**To:** Design
**Subject:** Kick-off, low-voltage shear bolt connector

Our utility customers' jointing crews repair and extend 0.6/1 kV underground cables. They want one connector that joins two conductors end to end in a trench, without a hydraulic press or a torque wrench. It is to be a shear bolt connector: the fitter tightens until the heads twist off. We expect to sell 20,000 a year. Works cost should stay under €5 each, tooling included.

**Conductors.** Copper or aluminium to IEC 60228, classes 1 and 2, 25 to 150 mm². Round ones measure 5.5 to 16.2 mm across; others are 90° sectors. The two sides may differ in size and metal.

**Fitting**
- The only tightening tool is a 17 mm socket on a 250 mm wrench, with no more than 160 N of hand force.
- Bolts must not fall out when the connector is opened for the largest conductor.
- Neither conductor may be pushed past the middle, and cable compound or moisture must not pass from one cable to the other.

**Size**
- The joint sleeve accepts a connector up to 90 mm long and 35 mm across, measured after the heads have gone.
- Whatever stays behind may stand no more than 2 mm proud of the body's surface. The ends must not cut the sleeve.
- Mass as supplied is at most 150 g, because crews carry boxes of them.

**Electrical duty**
- 400 A continuous on 150 mm² copper, with the conductor at 90 °C, and 21 kA for one second.
- IEC 61238-1-1 class A, including its pull test.
- The joint must run no hotter than the cable. It is buried for life and cannot be retightened.

The sleeve provides the insulation, so the connector itself may be bare. Processes and suppliers are open. Please return with a layout, the sums behind it and a plain list of what still needs testing.

The designer's answer:

The hard part of this brief is the range. A 25 mm² conductor packs down to a couple of millimetres under a bolt, while a 150 mm² one stays around 14 mm high. The same bolt must clamp both, break by itself, and leave almost nothing standing proud. The loads are 160 N × 0.25 m = 40 Nm at the wrench, 400 A steady and 21 kA for a second.

**Body and channel**

Mass settles the metal. A copper body of this volume would weigh about 280 g against a limit of 150 g for everything. I take aluminium 6061-T6 and tin it, so that copper and aluminium conductors both meet the same surface.

I use one large bolt per conductor. Two M12 bolts a side, with 6 mm between them and the same end margins, make the body 2 × (11 + 30 + 11) = 104 mm long, which the sleeve won't accept, and there are twice as many bolts to pay for. One bolt a side, 40 mm between centres, gives 80 mm.

The channel is a 16.5 mm bore, 0.3 mm over the largest round conductor. Its lower flanks run up at 45° each side into two lobes, 21 mm across overall, which take the corners of a 90° sector. I drop it 2 mm below the body's axis. Before the 0.7 mm contact grooves are cut, that leaves 8.75 mm of roof for the thread and 4.75 mm of floor. Ahead of and behind the bolt there is then 6.15 mm of tapped wall between countersink and bore; a central bore would leave 4.15 mm.

The outside is 30 mm. I would like more, because the wall beside each lobe is only 4.3 mm and carries the clamping force in tension and bending. But 33 mm adds about 30 g and breaks the mass limit.

For current, the section is about 470 mm², and about 290 mm² beside a bolt hole, so 400 A gives 1.4 A/mm². The fault gives 21,000 / 290 = 72 A/mm², which heats the alloy by roughly 110 K in a second. The copper conductor is allowed 160 K, from 90 to 250 °C.

Cost decides how the channel is made. Boring solid bar turns a third of the section into chips, and the lobes would still need broaching. A hollow extrusion has bore, flanks and lobes already in it, and 20,000 a year spreads the die thinly. The process wants one symmetrical void, rounded corners and no thin walls, which this section allows. The sawn blank has its ends faced and tapered to 26.5 mm with a 0.5 mm rim radius, so that the sleeve slides over. Held in offset jaws, it is then bored with a conical mouth 21.5 mm wide, just wider than the lobes, to gather strands.

From the mouth I chase contact grooves, 1.5 mm pitch and 0.7 mm deep, for 36 mm. Their crests break the oxide and resist pull-out, which a smooth extruded trough would not do.

An extrusion is open right through, so the middle needs a separate stop. I blank a plate from 3 mm strip in the softer alloy 1050-H14, 0.3 mm inside the channel's outline, and squeeze it to 2.5 mm in a 17.9 mm ring seat. It spreads to fill seat and lobes, and locks behind a 0.7 mm step. Each conductor stops 38.75 mm in.

**Where the bolt breaks**

Between the smallest and largest conductor the bolt's tip stops at heights about 12 mm apart. A single neck placed to break flush on 25 mm² would stand about 12 mm proud on 150 mm². Placed for 150 mm², it would break below the bore's crown on 25 mm², and the stub would have no thread left fore and aft. So I use three necks, 11, 16 and 21 mm from the tip.

The torque has to choose between them. All necks above the thread carry the full wrench torque, so the lowest must be the weakest. Once about 0.5 mm of thread above a neck is engaged, that thread takes enough torque to protect it, and the next neck up breaks. The lowest breaks on conductors squeezed to 9.2 mm or more, the middle one from 4.2 to 9.2 mm, the top one below that. The price is that the largest conductor gets the lowest torque.

Breaking torque is π × 207 MPa × d³ / 12. Necks of 7.8, 8.2 and 8.6 mm give 25.7, 29.9 and 34.5 Nm. Cut within 0.02 mm, the steps stay above 13 %. Bar strength varies by lot, so sample bolts are broken first and the necking tool is offset to suit.

The thread is M18 × 1.5. With greased thread friction of 0.2 and tip friction of 0.3, torque divided by force is 2.2 + 1.0 = 3.2 mm, so the necks clamp with 8.0, 9.3 and 10.8 kN. On 25 mm² about 4.3 mm of thread is engaged, averaged round the hole at the pitch line. Half of that is metal: 10,800 / (π × 17 × 2.15) = 94 MPa, against about 160 MPa at shear yield. An M12 at the same clamp and engagement would see about 145 MPa, close to yield. A coarse 2.5 mm pitch would get only 0.8 and 0.6 of a turn in the upper stages, which have 1.9 and 1.4 mm of full thread; 1.5 mm gets about one in each.

The tip is a 10 mm flat on a 45° nose that matches the channel's flanks, so it follows a small conductor down. At the empty stop about 11 mm² remains beneath it, growing by 18 mm² per millimetre of lift. A 25 mm² conductor is therefore packed solid about 0.6 mm before the stop, with the grooves filled.

Above the necks are a 19.5 mm collar, which stops the socket sliding down onto the body, a 10.8 mm waist, and a 17 mm hexagon 7 mm high. The waist is (10.8 / 8.6)³ = 2.0 times as strong in torsion as the strongest neck.

Brass bolts would add about 84 g the pair, so the bolts are 6061-T6 too, and expand with the body. They are turned from round bar: necks are undercuts that heading can't form, and 17 mm hexagon bar is too small for thread or collar. The flats are milled. The thread is cut 0.16 mm under basic pitch diameter to leave room for tin on both parts.

**Putting it together**

The plated body stands over a punch that ends level with the seat. The plate drops onto it and is upset from above. About 2 ml of bought contact grease goes onto the grooves and into both tapped holes, then the bolts are screwed in by hand. Last, a centring piece is pushed into each mouth.

**Against the brief**

- **Conductors:** round ones all enter, those over 8.2 mm once the centring piece is out, with 0.3 mm of clearance on the largest; the clamp on 25 mm² has only about 0.6 mm of travel in hand and is to be tested. A solid 150 mm² sector should just enter, to be tested. A stranded 150 mm² sector is missed: it must be rounded first. Question to the buyer, to be answered before release: may crews carry a hand-worked rounding tool for this size, not dies in a hydraulic press, since a wider channel would need a bigger body and the mass limit leaves little room for one?
- **Tool and effort:** 17 mm socket met; about 138 N by calculation, to be confirmed by breaking samples of each lot.
- **Bolts retained when open:** met, by just over one turn, though nothing stops a fitter from unscrewing them further.
- **Middle stop and separation:** the plate closes the whole channel; tightness to be tested.
- **Length and width:** met, 80 mm and about 31.5 mm over the worst stub.
- **Proud stub:** met by geometry at about 1.5 mm, where the stub's rim leaves the round flank, if the conductor is squeezed to 14.25 mm or less. Loose 150 mm² strands are to be tested.
- **Ends:** tapered and radiused, but the offset mouth leaves only about 0.2 mm of flat face at the bottom of the rim; sleeve fitting to be tested.
- **Mass:** met, 130 g with both centring pieces.
- **400 A, 21 kA, running temperature, pull-out and life without retightening:** the body's section passes the fault, at about 110 K against 160 K. At 400 A it conducts like about 200 mm² of copper, but like only 125 mm² beside a bolt hole, so running no hotter than the cable isn't shown; the heat flow there has to be worked out. Pull-out is in doubt: 150 mm² copper must hold 60 × 150 = 9,000 N, and friction of 0.3 at tip and flanks gives at most 8,000 × 0.3 × 2.4 = 5,800 N. Either the grooves' bite is shown to carry the rest, or the bolt's tip needs teeth. The contacts are to be tested to IEC 61238-1-1 class A. Elastic stretch in the body has to keep up the pressure as conductors creep.
- **Cost:** not costed, so €5 isn't shown; parts, plating, assembly and tooling have to be priced at 20,000 a year. The extruded channel, one bolt a side and a single bolt design serve it; the two centring pieces and their mould add to it.

Some weak spots stay open. The wall beside the lobes is, by estimate, at about yield locally at full clamp, and thread friction of 0.15 instead of 0.2 would raise that clamp to 12.7 kN. On 25 mm² the buried lowest neck can see 10,800 / 47.8 = 226 MPa of compression, or 266 MPa at the lower friction, against a yield of about 276 MPa; twist from tip friction takes its surface past yield, and the thin upper stages work near first yield. Within 0.5 mm of a change of stage, a broken head may hang by a third of a turn and need backing off. The order of breaking needs trials. Before release the wall must grow within the mass left, and all three necks be resized together, until the sums stay below yield: shrunk far enough alone, the top neck would break before the middle one. Smaller necks clamp less, so pull-out must then be worked out again.

One more called for a part of its own: in an open mouth, a 25 mm² conductor can settle in a lobe if the body lies on its side. It then lies about 7 mm off the middle, and the flat of the bolt's tip reaches only 5 mm. The fitter's hand is not enough to hold it in the trough, and a badly clamped conductor can overheat unseen in the ground.

So each mouth has a removable centring piece, 10 mm long, moulded in glass-filled polyamide. It grips in the lobes, where it is 0.05 mm wider than the channel, a 19 mm flange stops it in the conical mouth, and an 8.2 mm slot guides the conductor over the trough. Mouldings and extrusions can vary by more than 0.05 mm, so the grip is to be tried on samples and the mould corrected to suit. A straight 5.5 mm conductor has 2.7 mm of play there. Fully askew, it is 1.35 + 2.7 = 4.1 mm off the middle at the bolt's centre, still under the flat. The piece stays in the joint, where it carries no load once the bolt has clamped.

For a conductor too thick for the slot, the fitter hooks the piece out with a screwdriver. A round one then lies at most about 5.6 mm off, where the edge of the flat should still drive it down the flank. Both cases, and small sectors, are to be tried with the body on its side. Nothing stops a fitter from taking the piece out for a small conductor too, so it must be marked with the sizes it stays in for; that marking isn't in the model yet.

design.py (build123d, millimetres) builds the pieces and their assembly, and ends with product, the parts list, where each made piece names the folder of its shop programs. Its other words: bodies: what moves as one, the first standing still; joins: how the copies of a body hold; joints: a tree, each at 0 in the pose drawn; stops: copies that meet at the end of a range; order: each copy with the way it comes from, and how far; show: about six seconds of the product at work; stands: false if it is held, hung or bolted down; set: formed after fitting; comes_out: pulls right out; yearly: how many are made in a year; spec: the ratings, loads, sizes and flows of such a product; fills: oil, gas, sand, potting or vacuum in a vessel, not drawn.

FILE: design.py
"""Low-voltage shear bolt connector for two conductors of 25 to 150 mm2."""
from math import cos, radians, sin, tan

from build123d import *


# Barrel
BARREL_D, BARREL_L = 30, 80
FACE_D, TAPER_L, RIM_R = 26.5, 6, 0.5
BOLT_SPACING = 40
BOLT_X = (-BOLT_SPACING / 2, BOLT_SPACING / 2)
THREAD_D, THREAD_PITCH = 18, 1.5  # ISO 261 M18 x 1.5
COUNTERSINK_D, COUNTERSINK_ANGLE = 27, 120

# Channel for IEC 60228 class 1 and 2 conductors to 150 mm2: round to 16.2 across,
# or 90 degree sectors (a stranded 150 sector is rounded first)
BORE_D, BORE_DROP = 16.5, 2
CHANNEL_W, LOBE_R, RIDGE_R = 21, 3, 1
FLANK_ANGLE = 45
MOUTH_D, MOUTH_ANGLE = 21.5, 100
GROOVE_PITCH, GROOVE_DEPTH, GROOVE_ROOT, GROOVE_ANGLE = 1.5, 0.7, 0.3, 60
GROOVE_TURNS = 24  # the grooves end short of the barrier

# Barrier, upset into a seat in the middle of the channel
SEAT_D, BARRIER_T = 17.9, 2.5

# Centring piece in each mouth; it stays in for a conductor that enters its slot and is pulled out for a thicker one
CENTRING_L, CENTRING_PLAY = 10, 0.3  # ends short of the bolt, clear of the grooves
GRIP_H, GRIP = 4, 0.025  # it grips in the lobes over this height, larger than they are by this much all round
SLOT_W = 8.2
FLANGE_D, FLANGE_T = 19, 1  # stops in the conical mouth

# Shear bolt; heights from its tip
TIP_D = 10  # flat, on a nose that slopes like the channel's flanks
THREAD_FROM = (THREAD_D - TIP_D) / 2 * tan(radians(FLANK_ANGLE))
THREAD_PLAY = 0.16  # under the basic pitch diameter (ISO 965 6e); plating bolt and barrel takes 0.07
# Three stages twist off at 26, 30 and 34 Nm and, greased, clamp with 8 to 11 kN. A third of a turn of engaged thread
# above a neck relieves it, so the lowest neck with none above it breaks, at or under the barrel's crown.
NECKS = ((7.8, 11), (8.2, 16), (8.6, 21))  # diameter and height
NECK_W, NECK_R, NECK_TOLERANCE = 1.1, 0.5, 0.02  # short, so that its shoulders support a buried neck
CHAMFER_D, LEAD_D, CHAMFER_ANGLE = 16, 13, 30  # the thread has a chamfer under each neck and a lead-in above it
CHAMFER_H, LEAD_H = ((THREAD_D - d) / 2 * tan(radians(CHAMFER_ANGLE)) for d in (CHAMFER_D, LEAD_D))
SHOULDER_Z, FLARE_D = 20, 11  # the top neck opens into two cones
COLLAR_D, COLLAR_FROM, COLLAR_TO, COLLAR_R = 19.5, 23.8, 24.8, 0.6
WAIST_D, WAIST_Z, WAIST_R = 10.8, 26.8, 2
UNDER_HEAD_R = 1
HEAD_AF, HEAD_Z, HEAD_H = 17, 30, 7  # ISO 272 hexagon, for an ISO 2725 socket
HEAD_D, HEAD_FACE_D, HEAD_CHAMFER = 19.2, 16.5, 0.5
BOLT_L = HEAD_Z + HEAD_H

AXIS_Z = BARREL_D / 2
BORE_Z = AXIS_Z - BORE_DROP
TIP_Z = 7
HEAD_TURNS = (46, 12)


def channel(larger=0):
    """The extruded void about the bore's axis: a round bore whose flanks run up into two lobes; larger all round if asked."""
    slope = radians(FLANK_ANGLE)
    bore_r, lobe_r = BORE_D / 2 + larger, LOBE_R + larger
    lobe_y = CHANNEL_W / 2 - LOBE_R
    lobe_z = (lobe_y * sin(slope) + lobe_r - bore_r) / cos(slope)
    low = Vector(sin(slope), -cos(slope)) * bore_r
    high = Vector(lobe_y, lobe_z) + Vector(sin(slope), -cos(slope)) * lobe_r
    with BuildSketch() as void:
        Circle(bore_r)
        with Locations((-lobe_y, lobe_z), (lobe_y, lobe_z)):
            Circle(lobe_r)
        Polygon(low, high, (0, lobe_z), (-high.X, high.Y), (-low.X, low.Y), align=None)
        fillet(void.vertices().group_by(Axis.Y)[-1], RIDGE_R)
    return void.sketch


def groove_turn():
    """One turn of the contact groove, along Z."""
    root_r, inner_r = BORE_D / 2 + GROOVE_DEPTH, BORE_D / 2 - 0.2
    half = GROOVE_ROOT / 2 + (root_r - inner_r) * tan(radians(GROOVE_ANGLE / 2))
    with BuildPart() as turn:
        with BuildLine():
            Helix(GROOVE_PITCH, GROOVE_PITCH, BORE_D / 2)
        with BuildSketch(Plane.XZ):
            Polygon((inner_r, -half), (root_r, -GROOVE_ROOT / 2), (root_r, GROOVE_ROOT / 2), (inner_r, half), align=None)
        sweep(is_frenet=True)
    return turn.part


def barrel_profile():
    """Half section of the barrel's outside as (length, radius)."""
    end, r = BARREL_L / 2, BARREL_D / 2
    with BuildSketch() as profile:
        with BuildLine():
            TangentArc((end - TAPER_L, r), (end, FACE_D / 2), tangent=(1, 0))
            Line((end, FACE_D / 2), (end, 0))
            mirror(about=Plane.YZ)
            Line((TAPER_L - end, r), (end - TAPER_L, r))
            Line((-end, 0), (end, 0))
        make_face()
        fillet(profile.vertices().group_by(Axis.Y)[1], RIM_R)
    return profile.sketch


def make_barrel():
    end, r = BARREL_L / 2, BARREL_D / 2
    profile, void, turn = barrel_profile(), channel(), groove_turn()
    middle = Plane((0, 0, -BORE_DROP), x_dir=(0, 1, 0), z_dir=(1, 0, 0))
    mouths = [Plane((side * end, 0, -BORE_DROP), x_dir=(0, 1, 0), z_dir=(-side, 0, 0)) for side in (-1, 1)]
    mouth_h = MOUTH_D / 2 / tan(radians(MOUTH_ANGLE / 2))
    with BuildPart() as barrel:
        with BuildSketch():
            add(profile)
        revolve(axis=Axis.X)
        with BuildSketch(middle):
            add(void)
        extrude(amount=end, both=True, mode=Mode.SUBTRACT)
        with Locations(middle):
            Cylinder(SEAT_D / 2, BARRIER_T, mode=Mode.SUBTRACT)
        with Locations(*mouths):
            Cone(MOUTH_D / 2, 0, mouth_h, align=(Align.CENTER, Align.CENTER, Align.MIN), mode=Mode.SUBTRACT)
        with Locations(*[(x, 0, r) for x in BOLT_X]):
            CounterSinkHole(THREAD_D / 2, COUNTERSINK_D / 2, r + BORE_DROP, COUNTERSINK_ANGLE)
        with Locations(*[mouth.offset(k * GROOVE_PITCH) for mouth in mouths for k in range(GROOVE_TURNS)]):
            add(turn, mode=Mode.SUBTRACT)
    return barrel.part


def bolt_profile():
    """Half section of the bolt as (radius, height)."""
    roots = [[(d / 2, z - NECK_W / 2), (d / 2, z + NECK_W / 2)] for d, z in NECKS]
    body = [(0, 0), (TIP_D / 2, 0), (THREAD_D / 2, THREAD_FROM)]
    for (r, low), (_, high) in roots[:-1]:
        body += [(THREAD_D / 2, low - CHAMFER_H), (CHAMFER_D / 2, low), (r, low),
                 (r, high), (LEAD_D / 2, high), (THREAD_D / 2, high + LEAD_H)]
    (r, low), (_, high) = roots[-1]
    body += [(THREAD_D / 2, SHOULDER_Z - CHAMFER_H), (CHAMFER_D / 2, SHOULDER_Z),
             (FLARE_D / 2, low), (r, low), (r, high), (FLARE_D / 2, high)]
    collar = [(COLLAR_D / 2, COLLAR_FROM), (COLLAR_D / 2, COLLAR_TO)]
    waist, under_head = (WAIST_D / 2, WAIST_Z), (WAIST_D / 2, HEAD_Z)
    head = [(HEAD_FACE_D / 2, HEAD_Z), (HEAD_D / 2, HEAD_Z + HEAD_CHAMFER),
            (HEAD_D / 2, BOLT_L - HEAD_CHAMFER), (HEAD_FACE_D / 2, BOLT_L), (0, BOLT_L)]
    with BuildSketch() as profile:
        Polygon(*body, *collar, waist, under_head, *head, align=None)
        for corners, radius in ((sum(roots, []), NECK_R), (collar, COLLAR_R), ([waist], WAIST_R), ([under_head], UNDER_HEAD_R)):
            fillet([profile.vertices().sort_by_distance(corner)[0] for corner in corners], radius)
    return profile.sketch


def make_shear_bolt():
    profile = bolt_profile()
    with BuildPart() as bolt:
        with BuildSketch(Plane.XZ):
            add(profile)
        revolve(axis=Axis.Z)
        with BuildSketch(Plane.XY.offset(HEAD_Z)):
            Circle(COLLAR_D)
            RegularPolygon(HEAD_AF / 2, 6, major_radius=False, mode=Mode.SUBTRACT)
        extrude(amount=HEAD_H, mode=Mode.SUBTRACT)
    return bolt.part


def make_barrier():
    void = channel()
    with BuildPart() as barrier:
        with BuildSketch():
            add(void)
            Circle(SEAT_D / 2)
        extrude(amount=BARRIER_T / 2, both=True)
    return barrier.part


def make_centring_piece():
    """A plug for the mouth with a slot over the trough; its flange is at the outer end."""
    void = channel(GRIP)
    with BuildPart() as piece:
        with BuildSketch():
            Circle(BORE_D / 2 - CENTRING_PLAY)
            Rectangle(BARREL_D, GRIP_H)
            add(void, mode=Mode.INTERSECT)
        extrude(amount=CENTRING_L)
        with BuildSketch(Plane.XY.offset(CENTRING_L - FLANGE_T)):
            Circle(FLANGE_D / 2)
        extrude(amount=FLANGE_T)
        with BuildSketch():
            Circle(SLOT_W / 2)
            Rectangle(SLOT_W, BORE_D, align=(Align.CENTER, Align.MAX))
        extrude(amount=CENTRING_L, mode=Mode.SUBTRACT)
    return piece.part


if __name__ == "__main__":
    bolt = make_shear_bolt()
    centring_piece = make_centring_piece()
    assembly = Compound(children=[
        Location((0, 0, AXIS_Z)) * make_barrel(),  # Barrel-1
        Location((0, 0, BORE_Z)) * Plane.YZ.location * make_barrier(),  # Barrier-1
        *[Location((x, 0, TIP_Z), (0, 0, turn)) * bolt for x, turn in zip(BOLT_X, HEAD_TURNS)],  # Shear bolt
        *[Location((side * (BARREL_L / 2 - CENTRING_L), 0, BORE_Z), (0, 0, turn)) * Plane.YZ.location * centring_piece
          for side, turn in ((-1, 180), (1, 0))],  # Centring piece
    ])

# A bolt's turn in degrees: its nose on the empty channel's flanks, its tip clear of the bore, and off its thread.
VEE_Z = BORE_Z - BORE_D / 2 / cos(radians(FLANK_ANGLE))
LOWEST_TIP_Z = VEE_Z + TIP_D / 2 * tan(radians(FLANK_ANGLE))
SHUT, OPEN, OUT = (round((z - TIP_Z) / THREAD_PITCH * 360)
                   for z in (LOWEST_TIP_Z, BORE_Z + BORE_D / 2, BARREL_D - THREAD_FROM))
# The wall that is tapped all round, from the countersink's foot down to the bore's crown, above the barrel's axis
TAPPED_FROM = BARREL_D / 2 - (COUNTERSINK_D - THREAD_D) / 2 / tan(radians(COUNTERSINK_ANGLE / 2))
TAPPED_TO = BORE_D / 2 - BORE_DROP
# The bolt's three lengths of thread, all on one helix
STAGES_FROM = [THREAD_FROM, *[z + NECK_W / 2 + LEAD_H for _, z in NECKS[:-1]]]
STAGES_TO = [*[z - NECK_W / 2 - CHAMFER_H for _, z in NECKS[:-1]], SHOULDER_Z - CHAMFER_H]
ALLOY = "aluminium 6061-T6"

product = {
    "name": "LV shear bolt connector, 25 to 150 mm2",
    "yearly": 20000,
    "pieces": {
        "Barrel": {"folder": "barrel", "material": ALLOY, "finish": "tin",
                   "threads": [{"male": False, "d": THREAD_D, "pitch": THREAD_PITCH,
                                "from": [x, 0, TAPPED_FROM], "to": [x, 0, TAPPED_TO]} for x in BOLT_X]},
        "Shear bolt": {"folder": "shear_bolt", "material": ALLOY, "finish": "tin",
                       "threads": [{"male": True, "d": THREAD_D, "pitch": THREAD_PITCH,
                                    "from": [0, 0, low], "to": [0, 0, high]} for low, high in zip(STAGES_FROM, STAGES_TO)]},
        "Barrier": {"folder": "barrier", "material": "aluminium 1050-H14", "finish": "tin", "set": True},
        "Centring piece": {"folder": "centring_piece", "material": "polyamide PA66-GF30", "finish": "as moulded"},
    },
    # A bolt is one body only until its head twists off
    "bodies": {"barrel": ["Barrel-1", "Barrier-1", "Centring piece-1", "Centring piece-2"], "bolt 1": ["Shear bolt-1"], "bolt 2": ["Shear bolt-2"]},
    "joins": [["Barrier-1", "Barrel-1", "stake"],
              *[[f"Centring piece-{n}", "Barrel-1", "press"] for n in (1, 2)]],  # a light push fit
    "joints": [{"name": f"screw {n}", "type": "screw", "on": "barrel", "moves": f"bolt {n}", "at": [x, 0, AXIS_Z],
                "axis": [0, 0, 1], "pitch": THREAD_PITCH, "range": [SHUT, OUT], "comes_out": True}
               for n, x in enumerate(BOLT_X, 1)],
    # These are the empty connector's stops; in use the conductor ends the travel
    "stops": [{"joint": f"screw {n}", "at": SHUT, "between": [f"Shear bolt-{n}", "Barrel-1"]} for n in (1, 2)],
    "order": [
        {"put": ["Barrel-1"]},
        {"put": ["Barrier-1"], "from": [-1, 0, 0], "travel": BARREL_L / 2 + 5},
        {"put": ["Shear bolt-1", "Shear bolt-2"], "from": [0, 0, 1], "travel": BARREL_D - TIP_Z + 5},  # screwed in
        {"put": ["Centring piece-1"], "from": [-1, 0, 0], "travel": CENTRING_L + 5},
        {"put": ["Centring piece-2"], "from": [1, 0, 0], "travel": CENTRING_L + 5},
    ],
    "show": [
        {"move": {"screw 1": OPEN, "screw 2": OPEN}, "seconds": 1.5},
        {"move": {"screw 1": SHUT}, "seconds": 2},
        {"move": {"screw 2": SHUT}, "seconds": 2},
        {"move": {"screw 1": 0, "screw 2": 0}, "seconds": 1},
    ],
    # Metered onto the grooves and into both tapped holes before the bolts go in: thread friction about 0.2
    "fills": [{"in": "Barrel-1", "of": "contact grease", "litres": 0.002}],
    "stands": False,  # it hangs on its two conductors
    "spec": {
        "size": [BARREL_L, BARREL_D, TIP_Z + BOLT_L], "grams": 130,
        "volts": 1000, "amps": 400, "hz": 50, "ka": 21, "watts_lost": 4.2,  # on 150 mm2 copper
        "mates": [*[["Barrel-1", "IEC 60228 conductor 25 to 150 mm2", [side * BARREL_L / 2, 0, BORE_Z], [side, 0, 0]] for side in (-1, 1)],
                  *[[f"Shear bolt-{n}", f"ISO 272 hexagon {HEAD_AF}"] for n in (1, 2)]],
        "loads": [{"joint": f"screw {n}", "newton_metres": 35} for n in (1, 2)],  # the wrench; one neck is meant to break under it
    },
}
